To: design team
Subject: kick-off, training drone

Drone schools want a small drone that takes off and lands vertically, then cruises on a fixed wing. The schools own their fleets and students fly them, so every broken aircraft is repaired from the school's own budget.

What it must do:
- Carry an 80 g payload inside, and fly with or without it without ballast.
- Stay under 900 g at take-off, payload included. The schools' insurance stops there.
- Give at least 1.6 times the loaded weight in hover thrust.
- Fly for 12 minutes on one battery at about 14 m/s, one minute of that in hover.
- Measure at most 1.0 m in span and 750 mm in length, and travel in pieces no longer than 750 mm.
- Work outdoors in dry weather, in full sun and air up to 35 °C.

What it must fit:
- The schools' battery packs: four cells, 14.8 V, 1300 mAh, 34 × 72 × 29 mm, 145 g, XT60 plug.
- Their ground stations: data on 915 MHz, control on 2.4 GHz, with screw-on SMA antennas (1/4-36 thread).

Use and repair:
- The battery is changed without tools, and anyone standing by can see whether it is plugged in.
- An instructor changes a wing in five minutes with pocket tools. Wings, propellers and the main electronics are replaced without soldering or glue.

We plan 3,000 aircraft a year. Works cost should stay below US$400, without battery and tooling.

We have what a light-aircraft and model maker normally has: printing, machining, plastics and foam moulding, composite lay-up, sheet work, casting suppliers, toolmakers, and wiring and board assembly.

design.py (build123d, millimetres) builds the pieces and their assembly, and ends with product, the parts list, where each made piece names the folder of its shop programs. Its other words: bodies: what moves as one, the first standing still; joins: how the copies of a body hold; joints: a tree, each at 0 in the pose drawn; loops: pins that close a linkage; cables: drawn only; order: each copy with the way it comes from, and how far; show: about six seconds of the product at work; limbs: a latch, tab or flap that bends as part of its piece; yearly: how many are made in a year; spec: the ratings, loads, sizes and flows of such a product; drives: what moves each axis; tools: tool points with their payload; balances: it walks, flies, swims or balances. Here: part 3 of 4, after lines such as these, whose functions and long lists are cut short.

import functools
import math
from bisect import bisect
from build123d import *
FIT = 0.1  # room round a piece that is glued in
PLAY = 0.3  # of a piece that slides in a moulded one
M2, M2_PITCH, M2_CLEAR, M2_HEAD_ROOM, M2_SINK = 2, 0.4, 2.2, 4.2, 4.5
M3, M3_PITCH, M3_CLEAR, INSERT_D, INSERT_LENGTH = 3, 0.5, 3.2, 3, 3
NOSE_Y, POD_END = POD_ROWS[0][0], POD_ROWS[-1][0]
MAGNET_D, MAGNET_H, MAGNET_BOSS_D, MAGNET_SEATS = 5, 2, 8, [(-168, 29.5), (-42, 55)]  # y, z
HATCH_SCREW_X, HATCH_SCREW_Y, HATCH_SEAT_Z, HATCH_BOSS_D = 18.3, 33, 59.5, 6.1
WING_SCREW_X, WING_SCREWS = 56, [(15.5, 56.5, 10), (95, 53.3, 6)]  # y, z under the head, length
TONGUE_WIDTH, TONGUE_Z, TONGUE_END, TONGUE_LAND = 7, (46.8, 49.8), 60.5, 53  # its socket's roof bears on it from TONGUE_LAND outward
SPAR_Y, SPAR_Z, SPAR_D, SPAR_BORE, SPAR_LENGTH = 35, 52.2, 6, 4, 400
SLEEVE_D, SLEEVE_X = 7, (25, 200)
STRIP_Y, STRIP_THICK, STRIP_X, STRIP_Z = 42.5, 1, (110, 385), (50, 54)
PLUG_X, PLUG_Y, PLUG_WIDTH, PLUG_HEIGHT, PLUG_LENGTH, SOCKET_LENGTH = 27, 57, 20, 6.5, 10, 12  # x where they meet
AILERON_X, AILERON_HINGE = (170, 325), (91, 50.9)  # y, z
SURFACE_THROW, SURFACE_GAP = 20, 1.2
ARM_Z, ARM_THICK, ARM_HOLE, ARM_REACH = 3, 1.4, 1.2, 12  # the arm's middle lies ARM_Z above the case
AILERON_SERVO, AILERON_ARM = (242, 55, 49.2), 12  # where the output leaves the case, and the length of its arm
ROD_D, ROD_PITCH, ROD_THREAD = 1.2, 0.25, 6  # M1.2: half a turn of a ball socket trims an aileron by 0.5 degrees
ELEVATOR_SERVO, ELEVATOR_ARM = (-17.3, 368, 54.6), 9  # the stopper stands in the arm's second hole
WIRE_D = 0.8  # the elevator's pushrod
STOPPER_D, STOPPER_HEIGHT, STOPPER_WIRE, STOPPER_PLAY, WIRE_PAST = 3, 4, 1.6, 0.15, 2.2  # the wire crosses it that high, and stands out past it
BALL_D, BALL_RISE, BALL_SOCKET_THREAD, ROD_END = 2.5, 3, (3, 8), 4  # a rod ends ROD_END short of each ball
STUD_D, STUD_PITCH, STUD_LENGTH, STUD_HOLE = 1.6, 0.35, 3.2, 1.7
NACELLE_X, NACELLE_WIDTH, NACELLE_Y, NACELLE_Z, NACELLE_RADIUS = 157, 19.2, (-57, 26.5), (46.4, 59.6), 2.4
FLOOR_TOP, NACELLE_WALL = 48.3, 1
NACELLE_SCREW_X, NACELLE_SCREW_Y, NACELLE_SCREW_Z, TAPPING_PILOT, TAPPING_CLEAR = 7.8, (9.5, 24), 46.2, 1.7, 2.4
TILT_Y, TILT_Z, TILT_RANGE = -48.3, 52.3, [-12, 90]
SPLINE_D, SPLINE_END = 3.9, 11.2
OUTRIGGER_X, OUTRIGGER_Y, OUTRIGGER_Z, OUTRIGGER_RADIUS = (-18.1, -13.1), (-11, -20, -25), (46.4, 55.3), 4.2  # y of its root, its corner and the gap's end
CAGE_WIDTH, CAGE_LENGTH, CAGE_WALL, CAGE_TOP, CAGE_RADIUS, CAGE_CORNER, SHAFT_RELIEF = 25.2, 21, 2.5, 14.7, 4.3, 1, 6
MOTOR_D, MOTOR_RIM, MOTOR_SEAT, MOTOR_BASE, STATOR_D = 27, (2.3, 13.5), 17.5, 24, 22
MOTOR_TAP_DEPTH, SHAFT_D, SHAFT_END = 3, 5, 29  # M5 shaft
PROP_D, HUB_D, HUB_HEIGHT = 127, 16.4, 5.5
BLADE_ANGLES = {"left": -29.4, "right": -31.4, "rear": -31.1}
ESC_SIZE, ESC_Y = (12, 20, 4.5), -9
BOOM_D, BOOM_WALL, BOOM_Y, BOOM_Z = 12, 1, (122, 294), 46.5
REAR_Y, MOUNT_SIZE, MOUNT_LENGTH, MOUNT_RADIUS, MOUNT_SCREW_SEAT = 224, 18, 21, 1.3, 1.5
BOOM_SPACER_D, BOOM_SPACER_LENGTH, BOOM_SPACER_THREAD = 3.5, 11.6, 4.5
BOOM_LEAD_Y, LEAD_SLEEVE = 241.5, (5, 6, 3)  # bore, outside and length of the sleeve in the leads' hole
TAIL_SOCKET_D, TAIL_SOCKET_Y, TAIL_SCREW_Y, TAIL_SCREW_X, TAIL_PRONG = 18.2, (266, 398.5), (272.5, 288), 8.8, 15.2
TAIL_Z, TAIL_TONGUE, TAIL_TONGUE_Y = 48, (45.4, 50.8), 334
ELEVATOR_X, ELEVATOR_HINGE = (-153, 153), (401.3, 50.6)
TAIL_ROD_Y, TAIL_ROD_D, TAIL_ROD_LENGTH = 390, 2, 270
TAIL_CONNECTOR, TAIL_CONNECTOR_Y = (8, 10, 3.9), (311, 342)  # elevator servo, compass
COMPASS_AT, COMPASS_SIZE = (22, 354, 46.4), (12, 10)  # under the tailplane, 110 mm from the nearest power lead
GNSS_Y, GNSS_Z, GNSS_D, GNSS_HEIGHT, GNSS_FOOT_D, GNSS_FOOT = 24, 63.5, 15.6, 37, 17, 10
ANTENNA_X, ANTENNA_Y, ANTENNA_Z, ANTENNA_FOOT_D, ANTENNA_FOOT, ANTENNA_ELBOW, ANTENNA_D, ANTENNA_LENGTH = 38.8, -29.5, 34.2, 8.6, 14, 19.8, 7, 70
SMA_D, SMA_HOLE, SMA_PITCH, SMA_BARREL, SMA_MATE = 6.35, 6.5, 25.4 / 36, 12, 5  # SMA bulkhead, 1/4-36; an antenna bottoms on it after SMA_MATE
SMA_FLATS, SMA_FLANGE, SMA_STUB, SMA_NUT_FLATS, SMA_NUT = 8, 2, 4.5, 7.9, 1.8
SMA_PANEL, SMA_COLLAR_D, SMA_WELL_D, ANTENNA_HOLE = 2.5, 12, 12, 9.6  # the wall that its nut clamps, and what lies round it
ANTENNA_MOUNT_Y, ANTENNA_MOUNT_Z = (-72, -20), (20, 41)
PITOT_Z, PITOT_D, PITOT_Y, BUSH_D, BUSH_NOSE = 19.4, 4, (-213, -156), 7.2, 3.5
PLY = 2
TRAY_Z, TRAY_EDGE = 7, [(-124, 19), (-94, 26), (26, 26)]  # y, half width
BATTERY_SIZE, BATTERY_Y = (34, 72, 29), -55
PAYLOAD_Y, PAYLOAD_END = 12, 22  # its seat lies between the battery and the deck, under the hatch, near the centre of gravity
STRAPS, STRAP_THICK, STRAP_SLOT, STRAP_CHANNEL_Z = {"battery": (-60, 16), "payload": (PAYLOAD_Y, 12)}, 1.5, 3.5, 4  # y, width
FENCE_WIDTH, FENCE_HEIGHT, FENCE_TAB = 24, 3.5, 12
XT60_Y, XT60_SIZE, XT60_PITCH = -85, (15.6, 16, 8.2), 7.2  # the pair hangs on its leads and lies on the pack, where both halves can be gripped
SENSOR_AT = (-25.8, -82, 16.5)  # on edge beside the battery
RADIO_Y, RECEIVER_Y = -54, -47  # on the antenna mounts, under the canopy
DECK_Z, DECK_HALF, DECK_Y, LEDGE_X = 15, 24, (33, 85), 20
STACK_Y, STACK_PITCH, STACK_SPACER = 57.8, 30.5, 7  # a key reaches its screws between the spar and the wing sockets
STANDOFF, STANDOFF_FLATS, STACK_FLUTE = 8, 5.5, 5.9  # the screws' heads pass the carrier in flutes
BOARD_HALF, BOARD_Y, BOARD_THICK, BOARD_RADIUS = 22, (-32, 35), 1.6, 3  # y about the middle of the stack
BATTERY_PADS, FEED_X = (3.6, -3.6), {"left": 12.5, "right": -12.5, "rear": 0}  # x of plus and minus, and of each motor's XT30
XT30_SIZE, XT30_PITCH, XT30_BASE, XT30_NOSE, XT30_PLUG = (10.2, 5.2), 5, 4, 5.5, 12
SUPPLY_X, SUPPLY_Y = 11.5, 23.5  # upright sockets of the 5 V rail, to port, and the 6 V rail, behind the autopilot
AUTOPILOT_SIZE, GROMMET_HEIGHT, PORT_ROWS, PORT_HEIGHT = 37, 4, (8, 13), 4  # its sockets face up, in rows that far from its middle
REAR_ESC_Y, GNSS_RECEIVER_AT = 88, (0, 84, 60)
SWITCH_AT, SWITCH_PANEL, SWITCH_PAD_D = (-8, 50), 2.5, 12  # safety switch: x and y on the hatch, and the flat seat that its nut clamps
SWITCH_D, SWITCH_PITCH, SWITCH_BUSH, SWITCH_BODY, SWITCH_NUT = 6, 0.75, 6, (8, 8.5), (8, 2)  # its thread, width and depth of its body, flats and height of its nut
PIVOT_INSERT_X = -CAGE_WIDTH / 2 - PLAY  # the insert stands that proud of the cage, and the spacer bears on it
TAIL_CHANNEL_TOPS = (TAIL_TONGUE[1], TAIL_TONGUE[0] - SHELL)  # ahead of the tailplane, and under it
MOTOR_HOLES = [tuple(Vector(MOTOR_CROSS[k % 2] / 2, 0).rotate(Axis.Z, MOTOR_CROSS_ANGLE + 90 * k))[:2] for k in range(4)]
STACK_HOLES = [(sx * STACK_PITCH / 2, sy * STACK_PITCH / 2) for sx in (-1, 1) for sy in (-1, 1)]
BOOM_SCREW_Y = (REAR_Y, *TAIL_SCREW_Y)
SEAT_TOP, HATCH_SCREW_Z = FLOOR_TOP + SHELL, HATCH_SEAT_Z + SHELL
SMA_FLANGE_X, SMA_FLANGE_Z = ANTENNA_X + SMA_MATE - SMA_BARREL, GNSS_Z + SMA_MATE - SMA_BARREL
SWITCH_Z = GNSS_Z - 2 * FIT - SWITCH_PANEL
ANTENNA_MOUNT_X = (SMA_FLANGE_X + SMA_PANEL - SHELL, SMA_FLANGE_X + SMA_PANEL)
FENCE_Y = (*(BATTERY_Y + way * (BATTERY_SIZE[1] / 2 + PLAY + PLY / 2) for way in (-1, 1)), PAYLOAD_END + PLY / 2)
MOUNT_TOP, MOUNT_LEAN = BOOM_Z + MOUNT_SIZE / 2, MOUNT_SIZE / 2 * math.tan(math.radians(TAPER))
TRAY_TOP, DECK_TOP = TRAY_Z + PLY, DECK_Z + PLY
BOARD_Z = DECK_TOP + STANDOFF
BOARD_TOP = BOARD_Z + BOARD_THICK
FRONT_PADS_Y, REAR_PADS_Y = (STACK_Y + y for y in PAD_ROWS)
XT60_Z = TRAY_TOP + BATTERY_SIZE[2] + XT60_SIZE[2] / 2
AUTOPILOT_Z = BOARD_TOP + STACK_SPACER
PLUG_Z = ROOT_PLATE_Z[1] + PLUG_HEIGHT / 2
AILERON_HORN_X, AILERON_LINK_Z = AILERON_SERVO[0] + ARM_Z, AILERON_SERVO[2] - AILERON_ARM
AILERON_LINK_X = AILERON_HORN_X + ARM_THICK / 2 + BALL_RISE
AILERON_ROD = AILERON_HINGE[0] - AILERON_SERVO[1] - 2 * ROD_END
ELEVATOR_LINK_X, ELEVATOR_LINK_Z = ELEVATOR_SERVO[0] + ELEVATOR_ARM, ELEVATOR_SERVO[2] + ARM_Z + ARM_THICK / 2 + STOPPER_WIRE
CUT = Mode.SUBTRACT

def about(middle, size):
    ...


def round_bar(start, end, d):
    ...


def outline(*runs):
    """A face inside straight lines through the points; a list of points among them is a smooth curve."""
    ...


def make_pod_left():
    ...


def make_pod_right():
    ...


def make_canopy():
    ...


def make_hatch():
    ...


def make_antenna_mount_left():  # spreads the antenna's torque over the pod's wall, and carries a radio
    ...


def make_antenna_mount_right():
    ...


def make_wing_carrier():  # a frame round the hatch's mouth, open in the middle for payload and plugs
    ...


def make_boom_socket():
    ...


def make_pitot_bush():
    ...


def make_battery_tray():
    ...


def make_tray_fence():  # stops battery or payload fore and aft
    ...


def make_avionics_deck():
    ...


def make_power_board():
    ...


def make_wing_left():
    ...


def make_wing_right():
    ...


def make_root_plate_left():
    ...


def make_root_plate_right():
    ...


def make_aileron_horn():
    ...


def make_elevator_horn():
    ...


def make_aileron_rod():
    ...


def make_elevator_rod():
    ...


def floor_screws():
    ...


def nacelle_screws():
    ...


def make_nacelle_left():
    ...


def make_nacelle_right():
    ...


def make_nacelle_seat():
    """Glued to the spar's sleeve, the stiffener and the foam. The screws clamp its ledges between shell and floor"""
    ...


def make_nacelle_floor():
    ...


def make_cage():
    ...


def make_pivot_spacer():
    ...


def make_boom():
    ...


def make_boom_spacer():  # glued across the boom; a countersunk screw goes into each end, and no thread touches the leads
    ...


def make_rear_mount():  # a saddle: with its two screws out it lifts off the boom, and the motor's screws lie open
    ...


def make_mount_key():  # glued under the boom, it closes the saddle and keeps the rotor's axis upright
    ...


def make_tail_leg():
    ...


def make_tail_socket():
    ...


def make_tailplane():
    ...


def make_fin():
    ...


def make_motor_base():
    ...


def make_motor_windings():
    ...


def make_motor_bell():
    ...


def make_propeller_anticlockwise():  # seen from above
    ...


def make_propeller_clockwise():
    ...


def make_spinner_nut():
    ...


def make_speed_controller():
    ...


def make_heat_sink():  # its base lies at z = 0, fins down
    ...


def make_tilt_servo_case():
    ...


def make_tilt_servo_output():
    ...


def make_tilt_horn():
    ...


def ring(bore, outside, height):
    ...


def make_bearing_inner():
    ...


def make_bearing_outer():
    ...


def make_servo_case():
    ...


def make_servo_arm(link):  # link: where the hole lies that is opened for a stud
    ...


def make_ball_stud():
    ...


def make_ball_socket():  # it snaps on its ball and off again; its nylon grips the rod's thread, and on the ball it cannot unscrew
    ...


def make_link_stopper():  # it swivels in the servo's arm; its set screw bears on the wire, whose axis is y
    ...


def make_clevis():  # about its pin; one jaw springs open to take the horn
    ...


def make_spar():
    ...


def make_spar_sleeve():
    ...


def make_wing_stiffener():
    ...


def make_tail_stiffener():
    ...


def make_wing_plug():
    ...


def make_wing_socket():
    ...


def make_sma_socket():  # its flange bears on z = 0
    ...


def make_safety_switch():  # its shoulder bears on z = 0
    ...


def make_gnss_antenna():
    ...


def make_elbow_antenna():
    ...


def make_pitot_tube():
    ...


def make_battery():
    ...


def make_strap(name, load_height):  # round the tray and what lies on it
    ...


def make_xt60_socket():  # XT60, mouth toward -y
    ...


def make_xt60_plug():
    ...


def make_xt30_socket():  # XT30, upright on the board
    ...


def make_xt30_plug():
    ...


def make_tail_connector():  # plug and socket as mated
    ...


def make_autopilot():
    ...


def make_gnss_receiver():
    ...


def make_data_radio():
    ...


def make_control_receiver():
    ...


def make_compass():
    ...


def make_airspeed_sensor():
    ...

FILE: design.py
def make_magnet():
    with BuildPart() as magnet:
        add(round_bar((0, 0, 0), (0, 0, MAGNET_H), MAGNET_D))
        chamfer(magnet.edges().filter_by(GeomType.CIRCLE), 0.15)
    return magnet.part


def screw(d, length, head, key):
    """head: the head's outline from the shank outward, as (radius, z); key: its hexagon socket across flats."""
    top = head[-1][1]
    with BuildPart() as part:
        with BuildSketch(Plane.XZ):
            add(outline((0, -length), (0.38 * d, -length), (d / 2, 0.12 * d - length), *head, (0, top)))
        revolve(axis=Axis.Z)
        with BuildSketch(Plane.XY.offset(top)):
            if key:
                RegularPolygon(key / 2, 6, major_radius=False)
            else:
                Rectangle(2.2, 0.5)
                Rectangle(0.5, 2.2)
        extrude(amount=-0.45 * d, mode=CUT)
    return part.part


def make_cap_screw(length):  # ISO 4762 M2
    return screw(2, length, [(1, 0), (1.9, 0), (1.9, 1.8), (1.75, 2)], 1.5)


def make_sunk_screw(length):  # ISO 10642 M2
    return screw(2, length, [(1, -1.24), (2.24, 0)], 1.3)


def make_button_screw(length):  # ISO 7380 M3
    return screw(3, length, [(1.5, 0), (2.85, 0), (2.85, 0.25), (2.4, 0.95), (1.3, 1.65)], 2)


def make_set_screw(length):  # ISO 4026 M1.6
    return screw(STUD_D, length, [(STUD_D / 2, 0)], 0.7)


def make_tapping_screw(length):  # 2.2 across
    return screw(2.2, length, [(1.1, 0), (2.1, 0), (2.1, 1.05), (1.4, 1.8)], 0)


def make_nut(d, flats, height):
    with BuildPart() as nut:
        with BuildSketch():
            RegularPolygon(flats / 2, 6, major_radius=False)
            Circle(d / 2, mode=CUT)
        extrude(amount=height)
    return nut.part


def make_standoff():
    up = (Align.CENTER, Align.CENTER, Align.MIN)
    with BuildPart() as standoff:
        Cylinder(0.59 * STANDOFF_FLATS, STANDOFF, align=up)
        chamfer(standoff.edges().filter_by(GeomType.CIRCLE), 0.08 * STANDOFF_FLATS)  # turned ends, which cut the hexagon's corners
        with BuildSketch():
            RegularPolygon(STANDOFF_FLATS / 2, 6, major_radius=False, rotation=30)
        extrude(amount=STANDOFF, mode=Mode.INTERSECT)
        Cylinder(M3 / 2, STANDOFF, align=up, mode=CUT)
    return standoff.part


def make_insert():
    with BuildPart() as insert:
        add(ring(2, INSERT_D, INSERT_LENGTH).moved(Pos(0, 0, -INSERT_LENGTH)))
    return insert.part


# ---------------------------------------------------------------- where the pieces go

def facing(at, way, x_dir=None):
    """The place of a piece whose own z points that way."""
    return Plane(origin=at, z_dir=way, x_dir=x_dir).location


SIDES = {"left": 1, "right": -1}
UP, DOWN, AFT, FORE, PORT, STARBOARD = (0, 0, 1), (0, 0, -1), (0, 1, 0), (0, -1, 0), (1, 0, 0), (-1, 0, 0)
BOTH = tuple(SIDES.values())
NACELLES = [Pos(side * NACELLE_X, 0, 0) for side in BOTH]
CAGES = [Location((side * NACELLE_X, TILT_Y, TILT_Z), (0, 0, 90 - 90 * side)) for side in BOTH]  # their +x points outboard
TILT_SERVOS = [Location((side * NACELLE_X, TILT_Y, TILT_Z), (0, 90 - 90 * side, 0)) for side in BOTH]
ROTORS = {"left": (NACELLE_X, TILT_Y, TILT_Z + CAGE_TOP), "right": (-NACELLE_X, TILT_Y, TILT_Z + CAGE_TOP), "rear": (0, REAR_Y, MOUNT_TOP)}
MOTORS = [Pos(*at) for at in ROTORS.values()]
PROPS = [Location((x, y, z + MOTOR_SEAT), (0, 0, BLADE_ANGLES[name])) for name, (x, y, z) in ROTORS.items()]
BELL_ANGLES = (-4, -4, -7)
WING_SERVOS = [Location((side * AILERON_SERVO[0], *AILERON_SERVO[1:]), (0, 90 * side, 0)) for side in BOTH]
LINKS = [([(x, y, z) for y in (servo[1], line[0])], ways) for x, z, servo, line, ways in (  # the two pivots of each pushrod, and the ways that their studs stand
    (ELEVATOR_LINK_X, ELEVATOR_LINK_Z, ELEVATOR_SERVO, ELEVATOR_HINGE, (UP, PORT)),
    *[(side * AILERON_LINK_X, AILERON_LINK_Z, AILERON_SERVO, AILERON_HINGE, ((side, 0, 0),) * 2) for side in BOTH])]
BALLS = [facing(at, way, Vector(along).cross(Vector(way))) for ends, ways in LINKS[1:] for at, way, along in zip(ends, ways, (AFT, FORE))]  # their y runs along the rod
RODS = [Pos(0, ROD_END, 0) * facing(ends[0], AFT) for ends, _ in LINKS[1:]]
STOPPER, CLEVIS = (Pos(*at) for at in LINKS[0][0])
SMA_PLACES = [*[facing((side * SMA_FLANGE_X, ANTENNA_Y, ANTENNA_Z), (side, 0, 0), AFT) for side in BOTH], Pos(0, GNSS_Y, SMA_FLANGE_Z)]
RADIOS = [facing((side * ANTENNA_MOUNT_X[0], y, sum(ANTENNA_MOUNT_Z) / 2), (-side, 0, 0), (0, -side, 0)) for side, y in zip(BOTH, (RECEIVER_Y, RADIO_Y))]
FEEDS = [Pos(x, REAR_PADS_Y, BOARD_TOP) for x in FEED_X.values()]
CROSS_SCREWS = [facing((side * x, y, BOOM_Z), (side, 0, 0)) for x, y in zip((MOUNT_SIZE / 2, TAIL_SCREW_X, TAIL_SCREW_X), BOOM_SCREW_Y) for side in BOTH]
STACK = [Pos(x, STACK_Y + y, 0) for x, y in STACK_HOLES]
HATCH_SCREWS = [(side * HATCH_SCREW_X, HATCH_SCREW_Y) for side in BOTH]
PLUGS = [Location((side * PLUG_X, PLUG_Y, PLUG_Z), (0, 0, 90 - 90 * side)) for side in BOTH]


if __name__ == "__main__":
    cage, bell, prop_ccw, sma, magnet, insert = make_cage(), make_motor_bell(), make_propeller_anticlockwise(), make_sma_socket(), make_magnet(), make_insert()
    base, windings, spinner, esc, servo, arm = make_motor_base(), make_motor_windings(), make_spinner_nut(), make_speed_controller(), make_servo_case(), make_servo_arm(AILERON_ARM)
    sunk_5, sunk_6, stud, ball_socket = make_sunk_screw(5), make_sunk_screw(6), make_ball_stud(), make_ball_socket()
    assembly = Compound(children=[
        Location() * make_pod_left(),  # Pod left-1
        Location() * make_pod_right(),  # Pod right-1
        Location() * make_canopy(),  # Canopy-1
        *[Pos(0, y, z - MAGNET_H) * magnet for y, z in MAGNET_SEATS],  # Magnet
        *[Pos(0, y, z) * magnet for y, z in MAGNET_SEATS],  # Magnet
        Location() * make_hatch(),  # Hatch-1
        *[Pos(x, y, HATCH_SCREW_Z) * make_cap_screw(4) for x, y in HATCH_SCREWS],  # Hatch screw

        Location() * make_wing_carrier(),  # Wing carrier-1
        *[Pos(side * WING_SCREW_X, y, TONGUE_Z[1]) * insert for side in BOTH for y, _, _ in WING_SCREWS],  # Insert
        *[Pos(x, y, HATCH_SEAT_Z) * insert for x, y in HATCH_SCREWS],  # Insert
        *[place * make_wing_socket() for place in PLUGS],  # Wing socket
        Pos(0, NOSE_Y, PITOT_Z) * make_pitot_bush(),  # Pitot bush-1
        Pos(0, PITOT_Y[0], PITOT_Z) * make_pitot_tube(),  # Pitot tube-1
        Location() * make_antenna_mount_left(),  # Antenna mount left-1
        Location() * make_antenna_mount_right(),  # Antenna mount right-1
        *[place * sma for place in SMA_PLACES],  # Antenna socket
        *[place * Pos(0, 0, SMA_PANEL) * make_nut(SMA_D, SMA_NUT_FLATS, SMA_NUT) for place in SMA_PLACES],  # Antenna nut
        *[Location((side * ANTENNA_X, ANTENNA_Y, ANTENNA_Z), (0, 90 - 90 * side, 0)) * make_elbow_antenna() for side in BOTH],  # Elbow antenna
        Pos(0, GNSS_Y, GNSS_Z) * make_gnss_antenna(),  # Satellite antenna-1
        Location(GNSS_RECEIVER_AT, (0, 180, 0)) * make_gnss_receiver(),  # Satellite receiver-1
        Pos(*SWITCH_AT, SWITCH_Z) * make_safety_switch(),  # Safety switch-1
        Pos(*SWITCH_AT, SWITCH_Z + SWITCH_PANEL) * make_nut(SWITCH_D, *SWITCH_NUT),  # Switch nut-1
        Pos(0, 0, TRAY_Z) * make_battery_tray(),  # Battery tray-1
        *[facing((0, y + PLY / 2, TRAY_TOP), FORE, PORT) * make_tray_fence() for y in FENCE_Y],  # Tray fence
        Pos(0, BATTERY_Y, TRAY_TOP) * make_battery(),  # Battery-1
        Pos(0, STRAPS["battery"][0], TRAY_Z) * make_strap("battery", BATTERY_SIZE[2]),  # Battery strap-1
        Pos(0, PAYLOAD_Y, TRAY_Z) * make_strap("payload", 0),  # Payload strap-1
        Pos(0, XT60_Y, XT60_Z) * make_xt60_socket(),  # Battery socket-1
        Pos(0, XT60_Y, XT60_Z) * make_xt60_plug(),  # Battery plug-1
        Location(SENSOR_AT, (0, 90, 0)) * make_airspeed_sensor(),  # Airspeed sensor-1
        RADIOS[1] * make_data_radio(),  # Data radio-1
        RADIOS[0] * make_control_receiver(),  # Control receiver-1
        Pos(0, STACK_Y, DECK_Z) * make_avionics_deck(),  # Avionics deck-1
        Pos(0, STACK_Y, BOARD_Z) * make_power_board(),  # Power board-1
        *[place * make_xt30_socket() for place in FEEDS],  # Feed socket
        *[place * Pos(0, 0, XT30_BASE) * make_xt30_plug() for place in FEEDS],  # Feed plug
        Pos(0, STACK_Y, AUTOPILOT_Z) * make_autopilot(),  # Autopilot-1
        *[at * facing((0, 0, DECK_Z), DOWN) * make_button_screw(5) for at in STACK],  # Deck screw
        *[at * Pos(0, 0, DECK_TOP) * make_standoff() for at in STACK],  # Standoff
        *[at * Pos(0, 0, BOARD_TOP) * ring(M3_CLEAR, 5, STACK_SPACER) for at in STACK],  # Stack spacer
        *[at * Pos(0, 0, AUTOPILOT_Z + GROMMET_HEIGHT) * make_button_screw(16) for at in STACK],  # Stack screw
        Location() * make_wing_left(),  # Wing left-1
        Location() * make_wing_right(),  # Wing right-1
        Location() * make_root_plate_left(),  # Root plate left-1
        Location() * make_root_plate_right(),  # Root plate right-1
        *[place * make_wing_plug() for place in PLUGS],  # Wing plug
        *[Pos(side * WING_SCREW_X, *WING_SCREWS[0][:2]) * make_cap_screw(WING_SCREWS[0][2]) for side in BOTH],  # Front wing screw
        *[Pos(side * WING_SCREW_X, *WING_SCREWS[1][:2]) * make_cap_screw(WING_SCREWS[1][2]) for side in BOTH],  # Rear wing screw
        facing((-SPAR_LENGTH / 2, SPAR_Y, SPAR_Z), PORT) * make_spar(),  # Spar-1
        *[facing((side * SLEEVE_X[0], SPAR_Y, SPAR_Z), (side, 0, 0)) * make_spar_sleeve() for side in BOTH],  # Spar sleeve
        *[Pos(side * sum(STRIP_X) / 2, STRIP_Y, sum(STRIP_Z) / 2) * make_wing_stiffener() for side in BOTH],  # Wing stiffener
        *[Pos(side * AILERON_HORN_X, *AILERON_HINGE) * make_aileron_horn() for side in BOTH],  # Aileron horn
        *[place * make_aileron_rod() for place in RODS],  # Aileron rod
        *[place * servo for place in (*WING_SERVOS, Pos(*ELEVATOR_SERVO))],  # Servo case
        *[place * arm for place in (WING_SERVOS[0], WING_SERVOS[1] * Rot(0, 0, 180))],  # Servo arm
        Pos(*ELEVATOR_SERVO) * make_servo_arm(ELEVATOR_ARM),  # Elevator servo arm-1
        NACELLES[0] * make_nacelle_left(),  # Nacelle left-1
        NACELLES[1] * make_nacelle_right(),  # Nacelle right-1
        *[place * make_nacelle_floor() for place in NACELLES],  # Nacelle floor
        *[place * make_nacelle_seat() for place in NACELLES],  # Nacelle seat
        *[place * facing((x, y, NACELLE_SCREW_Z), DOWN) * make_tapping_screw(9.5) for place in NACELLES for x, y in nacelle_screws()],  # Nacelle screw
        *[place * facing((x, y, NACELLE_Z[0]), DOWN) * make_tapping_screw(6.5) for place in NACELLES for x, y in floor_screws()],  # Servo floor screw
        *[place * Pos(0, ESC_Y, FLOOR_TOP) * esc for place in NACELLES],  # Speed controller
        Location((0, REAR_ESC_Y, DECK_TOP), (0, 0, 90)) * esc,  # Speed controller-3
        *[place * Pos(0, ESC_Y, FLOOR_TOP) * make_heat_sink() for place in NACELLES],  # Heat sink
        *[place * make_tilt_servo_case() for place in TILT_SERVOS],  # Tilt servo case
        *[place * make_tilt_servo_output() for place in TILT_SERVOS],  # Tilt servo output
        *[place * cage for place in CAGES],  # Cage
        *[place * make_tilt_horn() for place in CAGES],  # Tilt horn
        *[place * facing((CAGE_WIDTH / 2, 0, 0), PORT) * sunk_5 for place in CAGES],  # Horn screw
        *[place * facing((PIVOT_INSERT_X, 0, 0), STARBOARD) * insert for place in CAGES],  # Insert
        *[place * facing((PIVOT_INSERT_X, 0, 0), STARBOARD) * make_pivot_spacer() for place in CAGES],  # Pivot spacer
        *[place * facing((OUTRIGGER_X[0], 0, 0), PORT) * make_bearing_inner() for place in CAGES],  # Bearing inner
        *[place * facing((OUTRIGGER_X[0], 0, 0), PORT) * make_bearing_outer() for place in CAGES],  # Bearing outer
        *[place * facing((OUTRIGGER_X[0], 0, 0), STARBOARD) * make_cap_screw(8) for place in CAGES],  # Pivot screw
        *[place * facing((x, y, -CAGE_WALL), DOWN) * sunk_5 for place in MOTORS[:2] for x, y in MOTOR_HOLES],  # Front motor screw
        *[MOTORS[2] * facing((x, y, -MOUNT_SCREW_SEAT), DOWN) * make_cap_screw(4) for x, y in MOTOR_HOLES],  # Rear motor screw
        *[place * base for place in MOTORS],  # Motor base
        *[place * windings for place in MOTORS],  # Motor windings
        *[place * Rot(0, 0, angle) * bell for place, angle in zip(MOTORS, BELL_ANGLES)],  # Motor bell
        PROPS[0] * make_propeller_clockwise(),  # Propeller clockwise-1
        *[place * prop_ccw for place in PROPS[1:]],  # Propeller anticlockwise
        *[place * Pos(0, 0, HUB_HEIGHT) * spinner for place in PROPS],  # Spinner nut
        Pos(0, BOOM_Y[0], BOOM_Z) * make_boom(),  # Boom-1
        *[facing((-BOOM_SPACER_LENGTH / 2, y, BOOM_Z), PORT) * make_boom_spacer() for y in BOOM_SCREW_Y],  # Boom spacer
        Location() * make_boom_socket(),  # Boom socket-1
        Pos(0, BOOM_LEAD_Y, BOOM_Z + BOOM_D / 2 - 2) * ring(*LEAD_SLEEVE),  # Lead sleeve-1
        Pos(0, REAR_Y, BOOM_Z) * make_rear_mount(),  # Rear mount-1
        Pos(0, REAR_Y, BOOM_Z) * make_mount_key(),  # Mount key-1
        Location() * make_tail_leg(),  # Tail leg-1
        Location() * make_tail_socket(),  # Tail socket-1
        *[place * sunk_6 for place in CROSS_SCREWS],  # Cross screw
        *[Pos(0, y, z) * make_tail_connector() for y, z in zip(TAIL_CONNECTOR_Y, TAIL_CHANNEL_TOPS)],  # Tail connector
        Location() * make_tailplane(),  # Tailplane-1
        facing((0, TAIL_ROD_Y, TAIL_TONGUE[0] + TAIL_ROD_D / 2 + FIT), PORT) * make_tail_stiffener(),  # Tail stiffener-1
        Location(COMPASS_AT, (0, 180, 0)) * make_compass(),  # Compass-1
        Location() * make_fin(),  # Fin-1
        Pos(ELEVATOR_LINK_X, *ELEVATOR_HINGE) * make_elevator_horn(),  # Elevator horn-1
        STOPPER * facing((0, -WIRE_PAST, 0), AFT) * make_elevator_rod(),  # Elevator rod-1
        STOPPER * make_link_stopper(),  # Link stopper-1
        STOPPER * Pos(0, 0, WIRE_D / 2 + 2) * make_set_screw(2),  # Stopper screw-1
        STOPPER * facing((0, 0, -STOPPER_WIRE - ARM_THICK - STOPPER_PLAY), DOWN) * make_nut(STUD_D, 3.2, 1.3),  # Stopper nut-1
        CLEVIS * make_clevis(),  # Clevis-1
        *[place * stud for place in BALLS],  # Ball stud
        *[place * Rot(180, 0, 0) * Pos(0, 0, BALL_RISE + ARM_THICK) * make_nut(STUD_D, 3.2, 1.3) for place in BALLS],  # Stud nut
        *[place * ball_socket for place in BALLS],  # Ball socket
    ])


# ---------------------------------------------------------------- the product

FOAM, SMOKED, BLACK = "#cacaca plastic", "#6e6e6e smoked translucent plastic", "black plastic"
MOTOR = "brushless outrunner motor 2204, 2000 KV, 16 A, 5 N with a 127 mm propeller, M5 shaft, four M2 on a 12 x 16 cross"
TILT_SERVO = "digital wing servo, X08 size, 23.5 x 16.8 x 8 with two plain ears, metal gears and case, ball bearing, 6 V, 0.38 N m"
SERVO = "micro servo 20 x 8 x 16 with its arm, 6 V, 0.08 N m"
BALL_LINK = "micro ball link, 2.5 mm ball, snap-on socket for an M1.2 rod"
STOPPER_SET = "micro linkage stopper for 0.8 mm wire, with its locked nut"
BEARING = "ball bearing 682ZZ, 2 x 5 x 2.3"
SAFETY_SWITCH = "miniature momentary push-button for a panel, M6 x 0.75, body 8 x 8 x 8.5 with its lead at the side, with its nut"
CARBON = {"material": "carbon fibre", "finish": BLACK}


def made(name, material, finish, **more):
    return {name: {"folder": name.lower().replace(" ", "_"), "material": material, "finish": finish, **more}}


def bought(name, what, material, finish, grams, **more):
    return {name: {"bought": what, "material": material, "finish": finish, "grams": grams, **more}}


def thread(male, d, pitch, start, end):
    return {"male": male, "d": d, "pitch": pitch, "from": list(start), "to": list(end)}


def end_threads(male, d, pitch, length, depth):
    return [thread(male, d, pitch, (0, 0, end), (0, 0, abs(end - depth))) for end in (0, length)]


def copies(name, *numbers):
    return [f"{name}-{n}" for n in numbers]


def put(names, way, travel):
    return {"put": [names] if isinstance(names, str) else names, "from": list(way), "travel": travel}


def group(name, first, *steps):
    return {"group": name, "steps": [{"put": [first] if isinstance(first, str) else first}, *steps]}


PIECES = {}
for name in ("Pod left", "Pod right", "Wing left", "Wing right", "Tailplane", "Fin"):
    PIECES |= made(name, "foam", FOAM)
for material, finish, names in (  # injection moulded in colour
        ("PC-ABS", FOAM, ("Wing carrier", "Root plate left", "Root plate right", "Boom socket", "Antenna mount left", "Antenna mount right")),
        ("PC-ABS", BLACK, ("Nacelle seat", "Mount key")),
        ("ASA", FOAM, ("Pitot bush", "Tail socket", "Aileron horn", "Elevator horn")),
        ("PA6-GF30", FOAM, ("Cage", "Tail leg")),
        ("PA6-GF30", BLACK, ("Nacelle left", "Nacelle right", "Nacelle floor", "Rear mount")),
        ("PC", SMOKED, ("Canopy", "Hatch"))):
    for name in names:
        PIECES |= made(name, material, finish)
for name, code, finish in (  # every screw in a metal thread takes thread locker
        ("Hatch screw", "ISO4762 M2x4", "blackened steel"), ("Servo floor screw", "TAPPING 2.2x6.5", "stainless steel"), ("Front motor screw", "ISO10642 M2x5", "blackened steel"),
        ("Horn screw", "ISO10642 M2x5", "blackened steel"), ("Pivot screw", "ISO4762 M2x8", "blackened steel"),
        ("Rear motor screw", "ISO4762 M2x4", "blackened steel"), ("Front wing screw", "ISO4762 M2x10", "stainless steel"), ("Rear wing screw", "ISO4762 M2x6", "stainless steel"),
        ("Cross screw", "ISO10642 M2x6", "stainless steel"), ("Nacelle screw", "TAPPING 2.2x9.5", "stainless steel"),
        ("Stack screw", "ISO7380 M3x16", "stainless steel"), ("Deck screw", "ISO7380 M3x5", "stainless steel"),
        ("Stopper screw", "ISO4026 M1.6x2", "stainless steel"),
        ("Stud nut", "ISO4032 M1.6", "stainless steel"), ("Insert", "INSERT M2x3", "brass"), ("Magnet", "MAGNET 5x2", "nickel")):
    PIECES[name] = {"bought": code, "finish": finish}
PIECES |= {
    **made("Boom spacer", "brass C360", "brass", threads=end_threads(False, M2, M2_PITCH, BOOM_SPACER_LENGTH, BOOM_SPACER_THREAD)),
    **made("Pivot spacer", "brass C360", "brass"),
    **made("Aileron rod", "stainless steel 304", "stainless steel", threads=end_threads(True, ROD_D, ROD_PITCH, AILERON_ROD, ROD_THREAD)),  # both rods are hard-drawn wire
    **made("Elevator rod", "stainless steel 304", "stainless steel"),
    **made("Battery tray", "plywood", "plywood"),
    **made("Tray fence", "plywood", "plywood"),
    **made("Avionics deck", "plywood", "plywood"),
    **made("Power board", "FR4", "green"),
    **bought("Motor base", MOTOR, "aluminium 7075", "black anodised", 3.5, threads=[thread(False, M2, M2_PITCH, (x, y, 0), (x, y, MOTOR_TAP_DEPTH)) for x, y in MOTOR_HOLES]),
    **bought("Motor windings", MOTOR, "copper on silicon steel", "copper", 10.5),
    **bought("Motor bell", MOTOR, "aluminium and steel", "black anodised", 11, threads=[thread(True, SHAFT_D, 0.8, (0, 0, MOTOR_SEAT), (0, 0, SHAFT_END))]),
    **bought("Propeller clockwise", "three-blade propeller 5 x 4.5 inch, clockwise, 5 mm bore", "PC", "#2e2e2e plastic", 3),
    **bought("Propeller anticlockwise", "three-blade propeller 5 x 4.5 inch, anticlockwise, 5 mm bore", "PC", "#2e2e2e plastic", 3),
    **bought("Spinner nut", "self-locking spinner nut M5", "aluminium", "black anodised", 1.8, threads=[thread(False, SHAFT_D, 0.8, (0, 0, 0), (0, 0, SHAFT_END - MOTOR_SEAT - HUB_HEIGHT + 0.8))]),
    **bought("Speed controller", "brushless speed controller 20 A, 2 to 4 cells", "FR4", BLACK, 3.5),
    **bought("Heat sink", "finned heat sink 9 x 18 x 6 with thermal tape", "aluminium", "black anodised", 1.3),
    **bought("Tilt servo case", TILT_SERVO, "aluminium", "black anodised", 8.5),
    **bought("Tilt servo output", TILT_SERVO, "steel", "steel", 0.5, threads=[thread(False, M2, M2_PITCH, (SPLINE_END, 0, 0), (SPLINE_END - 4, 0, 0))]),
    **bought("Tilt horn", "single-arm servo horn for a 3.9 mm spline", "aluminium", "black anodised", 0.4),
    **bought("Bearing inner", BEARING, "bearing steel", "steel", 0.07),
    **bought("Bearing outer", BEARING, "bearing steel", "steel", 0.13),
    **bought("Servo case", SERVO, "PA6", BLACK, 4.2),
    **bought("Servo arm", SERVO, "acetal", BLACK, 0.3),  # one hole of each arm is opened for its stud
    **bought("Elevator servo arm", SERVO, "acetal", BLACK, 0.3),
    **bought("Ball stud", BALL_LINK, "brass", "brass", 0.15, threads=[thread(True, STUD_D, STUD_PITCH, (0, 0, -BALL_RISE), (0, 0, -BALL_RISE - STUD_LENGTH))]),
    **bought("Ball socket", BALL_LINK, "PA6", "#dcdcdc plastic", 0.05, threads=[thread(False, ROD_D, ROD_PITCH, *[(0, y, 0) for y in reversed(BALL_SOCKET_THREAD)])]),
    **bought("Link stopper", STOPPER_SET, "brass", "brass", 0.22, threads=[
        thread(False, STUD_D, STUD_PITCH, (0, 0, STOPPER_HEIGHT - STOPPER_WIRE), (0, 0, 0)), thread(True, STUD_D, STUD_PITCH, *[(0, 0, -STOPPER_WIRE - ARM_THICK - STOPPER_PLAY - z) for z in (0, 1.6)])]),
    **bought("Stopper nut", STOPPER_SET, "brass", "brass", 0.08, threads=[thread(False, STUD_D, STUD_PITCH, (0, 0, 0), (0, 0, 1.3))]),
    **bought("Clevis", "micro snap clevis, glue-on, for 0.8 mm wire, 1.5 mm pin, nylon", "PA6", "#dcdcdc plastic", 0.07, flexible=True),
    **bought("Spar", "pultruded carbon fibre tube 6 x 4 x 400", grams=9.7, **CARBON),
    **bought("Spar sleeve", "roll-wrapped carbon fibre tube 7 x 6.1 x 175, plies at 45 degrees", grams=2.5, **CARBON),  # it carries the nacelle's torque to the root
    **bought("Boom", "roll-wrapped carbon fibre tube 12 x 10 x 172", grams=9, **CARBON),  # its supplier cuts and drills it
    **bought("Wing stiffener", "carbon fibre strip 4 x 1 x 275", grams=1.7, **CARBON),
    **bought("Tail stiffener", "carbon fibre rod 2 x 270", grams=1.3, **CARBON),
    **bought("Wing plug", "shrouded, keyed wing connector plug, 2 pins of 20 A and 6 signal pins of 3 A", "PA6", BLACK, 2.2),
    **bought("Wing socket", "keyed wing connector socket, 2 pins of 20 A and 6 signal pins of 3 A", "PA6", BLACK, 1.8),
    **bought("Antenna socket", "SMA bulkhead socket, 1/4-36, with coaxial lead", "brass", "brass", 2.5, threads=[thread(True, SMA_D, SMA_PITCH, (0, 0, 0), (0, 0, SMA_BARREL))]),
    **bought("Antenna nut", "thin panel nut 1/4-36, hexagon 7.9, 1.8 thick, brass", "brass", "nickel", 0.39, threads=[thread(False, SMA_D, SMA_PITCH, (0, 0, 0), (0, 0, SMA_NUT))]),
    **bought("Satellite antenna", "helical GNSS antenna, SMA", "ABS", BLACK, 8, threads=[thread(False, SMA_D, SMA_PITCH, (0, 0, 0), (0, 0, SMA_MATE))]),
    **bought("Elbow antenna", "dual-band elbow rod antenna, 915 MHz and 2.4 GHz, SMA", "TPE", BLACK, 5, threads=[thread(False, SMA_D, SMA_PITCH, (0, 0, 0), (SMA_MATE, 0, 0))]),
    **bought("Pitot tube", "pitot-static tube 4 x 62 with two hose nipples", "aluminium", "chrome", 2),
    **bought("Battery", "lithium polymer battery 4S 14.8 V 1300 mAh 75C with balance lead", "lithium polymer", "#23262b plastic", 145),
    **bought("Battery strap", "hook-and-loop strap 16 x 200 x 1.5", "fabric", "#b02020 plastic", 2.5),
    **bought("Payload strap", "hook-and-loop strap 12 x 150 x 1.5", "fabric", "#b02020 plastic", 1.4),
    **bought("Battery socket", "XT60 connector, male, 60 A", "PA6", "#e8c31e plastic", 3.3),
    **bought("Battery plug", "XT60 connector, female, 60 A", "PA6", "#e8c31e plastic", 3.5),
    **bought("Feed socket", "XT30UPB-F connector for a board, 30 A", "PA6", "#e8c31e plastic", 0.9),
    **bought("Feed plug", "XT30U-M connector, 30 A", "PA6", "#e8c31e plastic", 0.8),
    **bought("Tail connector", "wire-to-wire connector pair, 4 pins at 1.25 mm, 1 A", "PA6", "white plastic", 0.25),
    **bought("Autopilot", "autopilot board 37 x 37 with gyros, accelerometers, barometer, 8 outputs, a safety switch input, a servo rail for 5 A, upright sockets and damping grommets, 5 V 1.5 W", "FR4", "#1c3f8f plastic", 9),
    **bought("Satellite receiver", "GNSS receiver module, 5 V 0.3 W", "FR4", "#1c3f8f plastic", 4),
    **bought("Compass", "three-axis compass module, I2C, 5 V", "FR4", "#1c3f8f plastic", 0.6),
    **bought("Data radio", "telemetry radio module 915 MHz, 5 V 1 W", "FR4", "#1c3f8f plastic", 5),
    **bought("Control receiver", "radio control receiver 2.4 GHz, 5 V 0.3 W", "FR4", "#1c3f8f plastic", 1.5),
    **bought("Airspeed sensor", "differential pressure sensor module MS4525DO, 5 V", "FR4", "#1c3f8f plastic", 3),
    **bought("Standoff", "hexagon standoff M3 x 8, female-female, 5.5 across flats, brass", "brass", "brass", 1.41, threads=[thread(False, M3, M3_PITCH, (0, 0, z), (0, 0, STANDOFF / 2)) for z in (0, STANDOFF)]),
    **bought("Stack spacer", "round spacer M3 x 7, bore 3.2, outside 5, nylon", "PA6", "white plastic", 0.1),
    **bought("Lead sleeve", "insulating sleeve 6 x 5 x 3", "PVC", BLACK, 0.03),
    **bought("Safety switch", SAFETY_SWITCH, "PA6", "#b02020 plastic", 1.5, threads=[thread(True, SWITCH_D, SWITCH_PITCH, (0, 0, 0), (0, 0, SWITCH_BUSH))]),
    **bought("Switch nut", SAFETY_SWITCH, "brass", "nickel", 0.45, threads=[thread(False, SWITCH_D, SWITCH_PITCH, (0, 0, 0), (0, 0, SWITCH_NUT[1]))]),
}

PROPELLERS = {"left": "Propeller clockwise-1", "right": "Propeller anticlockwise-1", "rear": "Propeller anticlockwise-2"}
BODIES, JOINTS, LIMBS, LOOPS, DRIVES, JOINS, ORDER = {"airframe": ["Pod right-1"]}, [], [], [], [], [], []
SERVO_TORQUE, SERVO_SPEED = 0.08, 600  # N m, degrees a second


def hinge(name, on, at, axis, **more):
    return {"name": name, "type": "hinge", "on": on, "moves": name, "at": list(at), "axis": list(axis), **more}


def live_hinge(name, of, xs, line, carried):
    """A control surface: the part of a moulding that lies behind its web and between its slits."""
    y, z = line
    box = [[min(xs) - SURFACE_GAP / 2, y, z - 15], [max(xs) + SURFACE_GAP / 2, y + 60, z + 15]]
    LIMBS.append({"name": name, "of": of, "box": box, "at": [sum(xs) / 2, y, z], "axis": list(PORT), "range": [-SURFACE_THROW, SURFACE_THROW], "with": carried})


def pushrod_joints(name, ends, ways):
    JOINTS.append({"name": f"{name} rod", "type": "ball", "on": f"{name} arm", "moves": f"{name} rod", "at": list(ends[0]), "axis": list(ways[0])})
    LOOPS.append({"between": [f"{name} rod", name], "type": "ball", "at": list(ends[1])})


def surface_drive(joint, servo, gain):
    return {"joint": joint, "by": servo, "rated": round(SERVO_TORQUE * gain / 3, 3), "peak": round(SERVO_TORQUE * gain, 3), "speed": round(SERVO_SPEED / gain)}


def motor_unit(n):
    return [f"Motor base-{n}", f"Motor windings-{n}", f"Motor bell-{n}"]


for n, (hand, side) in enumerate(SIDES.items(), 1):
    out, inboard, pair, four = (side, 0, 0), (-side, 0, 0), (2 * n - 1, 2 * n), range(4 * n - 3, 4 * n + 1)
    wing, nacelle, plate = f"Wing {hand}-1", f"Nacelle {hand}-1", f"Root plate {hand}-1"
    seat, mount, at_arm, at_horn = f"Nacelle seat-{n}", f"Antenna mount {hand}-1", *pair
    pivot_insert = f"Insert-{6 + n}"
    BODIES |= {
        f"{hand} tilt": [f"{piece}-{n}" for piece in ("Cage", "Tilt servo output", "Tilt horn", "Horn screw", "Pivot spacer", "Bearing inner", "Pivot screw", "Motor base", "Motor windings")] + copies("Front motor screw", *four) + [pivot_insert],
        f"{hand} aileron arm": [f"Servo arm-{n}", f"Ball stud-{at_arm}", f"Stud nut-{at_arm}"],
        f"{hand} aileron rod": [f"Aileron rod-{n}", *copies("Ball socket", at_arm, at_horn)]}
    JOINTS += [
        hinge(f"{hand} tilt", "airframe", (side * NACELLE_X, TILT_Y, TILT_Z), PORT, range=TILT_RANGE, lifted=True),  # fully forward only in flight: the blades reach 11 mm under the belly
        hinge(f"{hand} aileron arm", "airframe", (side * AILERON_SERVO[0], *AILERON_SERVO[1:]), PORT)]
    live_hinge(f"{hand} aileron", wing, [side * x for x in AILERON_X], AILERON_HINGE, [f"Aileron horn-{n}", f"Ball stud-{at_horn}", f"Stud nut-{at_horn}"])
    pushrod_joints(f"{hand} aileron", *LINKS[n])
    DRIVES += [{"joint": f"{hand} tilt", "by": [f"Tilt servo case-{n}", f"Tilt servo output-{n}"], "rated": 0.13, "peak": 0.38, "speed": 400},
               surface_drive(f"{hand} aileron", [f"Servo case-{n}", f"Servo arm-{n}"], (AILERON_HINGE[1] - AILERON_LINK_Z) / AILERON_ARM)]
    JOINS += [[piece, wing, "glue"] for piece in (plate, seat, f"Spar sleeve-{n}", f"Wing stiffener-{n}", f"Servo case-{n}", f"Aileron horn-{n}")]  # the foam is primed for every glue joint
    JOINS += [[seat, f"Spar sleeve-{n}", "glue"], [seat, f"Wing stiffener-{n}", "glue"], [f"Wing plug-{n}", plate, "glue"],
              [f"Wing socket-{n}", "Wing carrier-1", "glue"],  # bedded in soft silicone, in which it floats
              [pivot_insert, f"Cage-{n}", "press"],  # knurled, and set hot
              [f"Bearing outer-{n}", nacelle, "glue"], [mount, f"Pod {hand}-1", "glue"],
              [f"Speed controller-{n}", f"Nacelle floor-{n}", "glue"], [f"Heat sink-{n}", f"Speed controller-{n}", "glue"],  # silicone round the window, and thermal tape
              [f"Tilt horn-{n}", f"Cage-{n}", "press"],  # a push fit: the horn's outline carries the torque and its screw keeps it in
              [f"Tilt horn-{n}", f"Tilt servo output-{n}", "press"],
              ["Wing carrier-1", f"Pod {hand}-1", "glue"], ["Battery tray-1", f"Pod {hand}-1", "glue"], ["Avionics deck-1", f"Pod {hand}-1", "glue"], ["Boom socket-1", f"Pod {hand}-1", "glue"],
              ["Pitot bush-1", f"Pod {hand}-1", "glue"], [f"Magnet-{n}", "Pod right-1", "glue"], [f"Magnet-{n + 2}", "Canopy-1", "glue"], [f"Magnet-{n + 2}", f"Magnet-{n}", "magnet"]]
    ORDER += [
        group(f"{hand} cage", f"Cage-{n}", put(pivot_insert, inboard, 10), put(motor_unit(n), UP, 20), put(copies("Front motor screw", *four), DOWN, 25)),
        group(f"{hand} nacelle", nacelle, put([f"Tilt servo case-{n}", f"Tilt servo output-{n}"], DOWN, 20), put(f"@{hand} cage", UP, 30),
              put(f"Tilt horn-{n}", out, 15), put(f"Horn screw-{n}", out, 15), put(f"Pivot spacer-{n}", inboard, 15), put([f"Bearing inner-{n}", f"Bearing outer-{n}"], inboard, 10), put(f"Pivot screw-{n}", inboard, 15)),
        group(f"{hand} floor", f"Nacelle floor-{n}", put(f"Speed controller-{n}", UP, 10), put(f"Heat sink-{n}", DOWN, 10)),
        group(f"{hand} root", plate, put(f"Wing plug-{n}", UP, 12)),
        group(f"{hand} link", f"Aileron rod-{n}", put([f"Ball stud-{at_arm}", f"Ball socket-{at_arm}"], FORE, 8), put([f"Ball stud-{at_horn}", f"Ball socket-{at_horn}"], AFT, 8)),
        group(f"{hand} wing", wing, put([f"Spar sleeve-{n}", f"Wing stiffener-{n}"], DOWN, 20), put(f"@{hand} root", DOWN, 20), put(seat, DOWN, 20), put([f"Servo case-{n}", f"Servo arm-{n}"], DOWN, 20),
              put(f"Aileron horn-{n}", DOWN, 12), put(f"@{hand} link", out, 8), put(copies("Stud nut", at_arm, at_horn), inboard, 6),
              put(f"@{hand} nacelle", UP, 30), put(f"@{hand} floor", DOWN, 15), put(copies("Nacelle screw", *four) + copies("Servo floor screw", *pair), DOWN, 15)),
        group(f"{hand} antenna mount", mount, put(f"Antenna socket-{n}", inboard, 15), put(f"Antenna nut-{n}", out, 15))]

for n, (name, at) in enumerate(ROTORS.items(), 1):
    BODIES[f"{name} rotor"] = [f"Motor bell-{n}", PROPELLERS[name], f"Spinner nut-{n}"]
    JOINTS.append(hinge(f"{name} rotor", f"{name} tilt" if name in SIDES else "airframe", at, UP))
    DRIVES.append({"joint": f"{name} rotor", "by": [f"Motor base-{n}", f"Motor bell-{n}"], "rated": 0.045, "peak": 0.065, "speed": 144000})

BODIES |= {"elevator arm": ["Elevator servo arm-1"], "elevator rod": ["Elevator rod-1", "Link stopper-1", "Stopper screw-1", "Stopper nut-1", "Clevis-1"]}
JOINTS.append(hinge("elevator arm", "airframe", ELEVATOR_SERVO, UP))
live_hinge("elevator", "Tailplane-1", ELEVATOR_X, ELEVATOR_HINGE, ["Elevator horn-1"])
pushrod_joints("elevator", *LINKS[0])
DRIVES.append(surface_drive("elevator", ["Servo case-3", "Elevator servo arm-1"], (ELEVATOR_LINK_Z - ELEVATOR_HINGE[1]) / ELEVATOR_ARM))
JOINS += [[a, b, "glue"] for a, b in (
    ("Pod left-1", "Pod right-1"), ("Pitot tube-1", "Pitot bush-1"), ("Tailplane-1", "Tail socket-1"), ("Fin-1", "Tail socket-1"), ("Tail stiffener-1", "Tailplane-1"),
    ("Servo case-3", "Tailplane-1"), ("Elevator horn-1", "Tailplane-1"), ("Clevis-1", "Elevator rod-1"))]
JOINS += [[piece, "Boom-1", "glue"] for piece in ("Boom socket-1", "Mount key-1", "Tail leg-1", "Lead sleeve-1", *copies("Boom spacer", 1, 2, 3))]
JOINS += [[fence, "Battery tray-1", "glue"] for fence in copies("Tray fence", 1, 2, 3)]
JOINS += [[a, b, "glue"] for a, b in (  # double-sided foam tape, which peels off
    ("Satellite receiver-1", "Hatch-1"), ("Speed controller-3", "Avionics deck-1"), ("Compass-1", "Tailplane-1"), ("Tail connector-1", "Tail socket-1"), ("Tail connector-2", "Tail socket-1"),
    ("Airspeed sensor-1", "Battery tray-1"), ("Data radio-1", "Antenna mount right-1"), ("Control receiver-1", "Antenna mount left-1"))]
JOINS += [[insert, "Wing carrier-1", "press"] for insert in copies("Insert", *range(1, 7))]  # knurled, and set hot
JOINS += [[socket, "Power board-1", "solder"] for socket in copies("Feed socket", 1, 2, 3)]
JOINS += [["Battery plug-1", "Battery socket-1", "press"], *[[f"Feed plug-{n}", f"Feed socket-{n}", "press"] for n in (1, 2, 3)]]  # held by their sprung contacts and pulled by hand
JOINS += [["Battery strap-1", "Battery-1", "tie"], ["Battery strap-1", "Battery tray-1", "tie"], ["Payload strap-1", "Battery tray-1", "tie"]]  # closed by hook and loop


def by_the_canopy(name, lift, forward):
    """Equipment goes in and out of the finished pod through the canopy's mouth."""
    return {"put": [name], "path": [[0, 0, lift], [0, -forward, 0], [0, 0, 70]]}


ORDER += [
    group("elevator servo", ["Servo case-3", "Elevator servo arm-1"], put("Link stopper-1", UP, 10), put("Stopper nut-1", DOWN, 6)),
    group("link", "Elevator rod-1", put("Clevis-1", AFT, 10)),
    group("tailplane", "Tailplane-1", put("Tail stiffener-1", DOWN, 10)),
    group("tail", "Tail socket-1", put("@tailplane", AFT, 90), put("@elevator servo", UP, 30), put("@link", AFT, 10), put("Elevator horn-1", UP, 20), put("Stopper screw-1", UP, 10),
          put("Fin-1", UP, 20), put("Compass-1", DOWN, 10)),
    group("rear rotor", "Rear mount-1", put(motor_unit(3), UP, 20), put(copies("Rear motor screw", 1, 2, 3, 4), DOWN, 25)),

    # The loom, with its plugs on, is drawn through the boom's clear bore before the spacers go in over it
    group("boom", "Boom-1", put(copies("Boom spacer", 1, 2, 3), PORT, 15), put("Lead sleeve-1", UP, 10), put(["Mount key-1", "Tail leg-1"], DOWN, 15), put("@tail", AFT, 40),
          put("@rear rotor", UP, 25), put(copies("Cross screw", 1, 3, 5), PORT, 10), put(copies("Cross screw", 2, 4, 6), STARBOARD, 10), put(copies("Tail connector", 1, 2), DOWN, 10)),
    group("tray", "Battery tray-1", put(copies("Tray fence", 1, 2, 3), UP, 8), {"put": ["Battery strap-1", "Payload strap-1"], "in_place": "threaded"}),
    group("deck", "Avionics deck-1", put(copies("Standoff", 1, 2, 3, 4), UP, 15), put(copies("Deck screw", 1, 2, 3, 4), DOWN, 10)),
    # All leads are soldered on the bench: the XT60's to the board, and the XT30 plugs to the wing sockets and the rear speed controller
    group("board", "Power board-1", put(copies("Feed socket", 1, 2, 3), UP, 8)),
    group("carrier", "Wing carrier-1", put(copies("Insert", *range(1, 7)), UP, 15), put("Wing socket-1", PORT, 60), put("Wing socket-2", STARBOARD, 60)),
    group("pitot", "Pitot bush-1", put("Pitot tube-1", AFT, 60)),
    group("left half", "Pod left-1", put("@left antenna mount", STARBOARD, 50)),
    group("hatch", "Hatch-1", put(["Antenna socket-3", "Satellite receiver-1", "Safety switch-1"], DOWN, 25), put(["Antenna nut-3", "Switch nut-1"], UP, 15), put("Satellite antenna-1", UP, 20)),
    group("canopy", "Canopy-1", put(copies("Magnet", 3, 4), DOWN, 40)),
    {"put": ["Pod right-1"]},
    put("@right antenna mount", PORT, 50), put("@tray", PORT, 40), put("@deck", PORT, 40), put("@carrier", PORT, 70), put("Boom socket-1", PORT, 30), put("@pitot", PORT, 20),
    put("@left half", PORT, 70), put(copies("Magnet", 1, 2), UP, 20), put("Elbow antenna-1", PORT, 15), put("Elbow antenna-2", STARBOARD, 15),
    put("@boom", AFT, 60), {"put": ["Speed controller-3"], "path": [[0, 0, 1], [0, -4, 0], [0, 0, 60]]},
    by_the_canopy("@board", 2, 145), put(copies("Stack spacer", 1, 2, 3, 4), UP, 45), by_the_canopy("Autopilot-1", 0.5, 135), put(copies("Stack screw", 1, 2, 3, 4), UP, 45),
    put(copies("Feed plug", 1, 2, 3), UP, 35), put("Airspeed sensor-1", UP, 60),
    *[{"put": [radio], "path": [[-side * 22, 0, 0], [0, -20, 0], [0, 0, 50]]} for side, radio in zip(BOTH, ("Control receiver-1", "Data radio-1"))],
    put("Spar-1", PORT, 260), put("@left wing", PORT, 180), put("@right wing", STARBOARD, 180),
    put(copies("Front wing screw", 1, 2) + copies("Rear wing screw", 1, 2), UP, 20), put("@hatch", UP, 25), put(copies("Hatch screw", 1, 2), UP, 15),
    put(list(PROPELLERS.values()), UP, 20), put(copies("Spinner nut", 1, 2, 3), UP, 15),  # before the battery, so that no one handles a propeller with the pack plugged in
    by_the_canopy("Battery-1", FENCE_HEIGHT + PLAY, 31), put("Battery socket-1", UP, 40),
    {"put": ["Battery plug-1"], "path": [[0, -8, 0], [0, 0, 40]]}, put("@canopy", UP, 40)]


def lead(d, finish, *corners, moving=("airframe", 0)):
    """A cable in straight runs that bends round each corner at three diameters, where the runs leave room. moving: a body, and how many of the last corners it carries."""
    points, (body, carried) = [Vector(corner) for corner in corners], moving
    bodies = ["airframe"] * (len(points) - carried) + [body] * carried
    runs = [b - a for a, b in zip(points, points[1:])]
    through = [(bodies[0], points[0], runs[0])]
    room = [run.length * (0.49 if 0 < k < len(runs) - 1 else 0.98) for k, run in enumerate(runs)]
    for k, (on, corner, before, after) in enumerate(zip(bodies[1:], points[1:], runs, runs[1:])):
        setback = min(3 * d * math.tan(math.radians(before.get_angle(after)) / 2), *room[k:k + 2])
        through += [(on, corner - before.normalized() * setback, before), (on, corner + after.normalized() * setback, after)] if setback > 0.01 else [(on, corner, after)]
    through.append((bodies[-1], points[-1], runs[-1]))
    return {"d": d, "finish": finish, "through": [[on, [round(v, 2) for v in at], [round(v, 3) for v in way.normalized()]] for on, at, way in through]}


RED, DARK, LOOM, HOSE = "#b02020 plastic", "black rubber", "#d8d2c0 plastic", "clear"
MAIN_D, FEED_D, PHASE_D, LOOM_D, SIGNAL_D, CORE_D, HOSE_D, LACING = 3.5, 2, 1.5, 1.6, 1.2, 0.8, 3, 0.2  # 14, 18 and 22 AWG silicone wire; looms and servo leads; flat lacing tape
SERVO_CORES = [(DARK, -CORE_D), (RED, 0), (LOOM, CORE_D)]
PORT_Z, OVER_PORTS = AUTOPILOT_Z + (GROMMET_HEIGHT + BOARD_THICK) / 2 + PORT_HEIGHT, 45.2  # the mouths of the autopilot's sockets, and the leads above them
PORTS_FORE, PORTS_AFT = about(STACK_Y, 2 * PORT_ROWS[1])
BATTERY_FRONT, SOCKET_BACK, FEED_TOP, SUPPLY_AT = BATTERY_Y - BATTERY_SIZE[1] / 2, PLUG_X - SOCKET_LENGTH, BOARD_TOP + XT30_BASE + XT30_PLUG, STACK_Y + SUPPLY_Y
ESC_FRONT, ESC_BACK = about(ESC_Y, ESC_SIZE[1])
REAR_ESC_Z, REAR_ESC_BACK = DECK_TOP + ESC_SIZE[2] / 2, REAR_ESC_Y + ESC_SIZE[0] / 2
LOOP_Z, BOOM_PHASE_Z, BOOM_SIGNAL_Z, SIDE_LANE = 40, 49.6, 43.4, 23
RADIO_FACE, RADIO_PORT_Z = ANTENNA_MOUNT_X[0] - 2, sum(ANTENNA_MOUNT_Z) / 2 + 7.5
CABLES = []

# Battery to XT60, and the XT60's free pigtail, which lifts out of the canopy's mouth, to the underside of the power board
for finish, x, pad, turn_y, low in zip((RED, DARK), about(0, XT60_PITCH), BATTERY_PADS, (-55, -59), (14.7, 11)):
    front, back, rise = XT60_Y - XT60_SIZE[1] / 2, XT60_Y + XT60_SIZE[1], XT60_Z - 6 * MAIN_D
    CABLES += [lead(MAIN_D, finish, (x, BATTERY_FRONT, rise), (x, front - 11, rise), (x, front - 11, XT60_Z), (x, front, XT60_Z)),
               lead(MAIN_D, finish, (x, back, XT60_Z), (x, turn_y, XT60_Z), (SIDE_LANE + 2, turn_y, XT60_Z), (SIDE_LANE, turn_y, low),
                    (SIDE_LANE, FRONT_PADS_Y, low), (pad, FRONT_PADS_Y, low), (pad, FRONT_PADS_Y, BOARD_Z))]

# The 5 V and 6 V rails to the autopilot; the servo rail has two 22 AWG wires to a pole
for d, finish, x, port in [(SIGNAL_D, RED, SUPPLY_X - 1, 8), (SIGNAL_D, DARK, SUPPLY_X + 1, 9.5), *[(PHASE_D, (RED, DARK)[k // 2], -SUPPLY_X + 2.5 * (1.5 - k), -4.9 - 1.6 * k) for k in range(4)]]:
    CABLES.append(lead(d, finish, (x, SUPPLY_AT, BOARD_TOP + 4), (x, SUPPLY_AT, OVER_PORTS), (port, PORTS_AFT, OVER_PORTS), (port, PORTS_AFT, PORT_Z)))

# The rear motor's phases run through the boom over its spacers. They end in 2 mm bullet plugs, which pass the sleeve, at the speed controller
for x in (-PHASE_D, 0, PHASE_D):
    high, top = BOOM_PHASE_Z, MOUNT_TOP + 1
    CABLES.append(lead(PHASE_D, DARK, (x, REAR_ESC_BACK, REAR_ESC_Z), (x, 99.5, REAR_ESC_Z), (x, 99.5, high), (x, REAR_Y + 5, high), (x, BOOM_LEAD_Y - 6, BOOM_Z + 0.6),
                       (x, BOOM_LEAD_Y, BOOM_Z + 0.6), (x, BOOM_LEAD_Y, top), (x, REAR_Y + MOTOR_BASE / 2, top)))
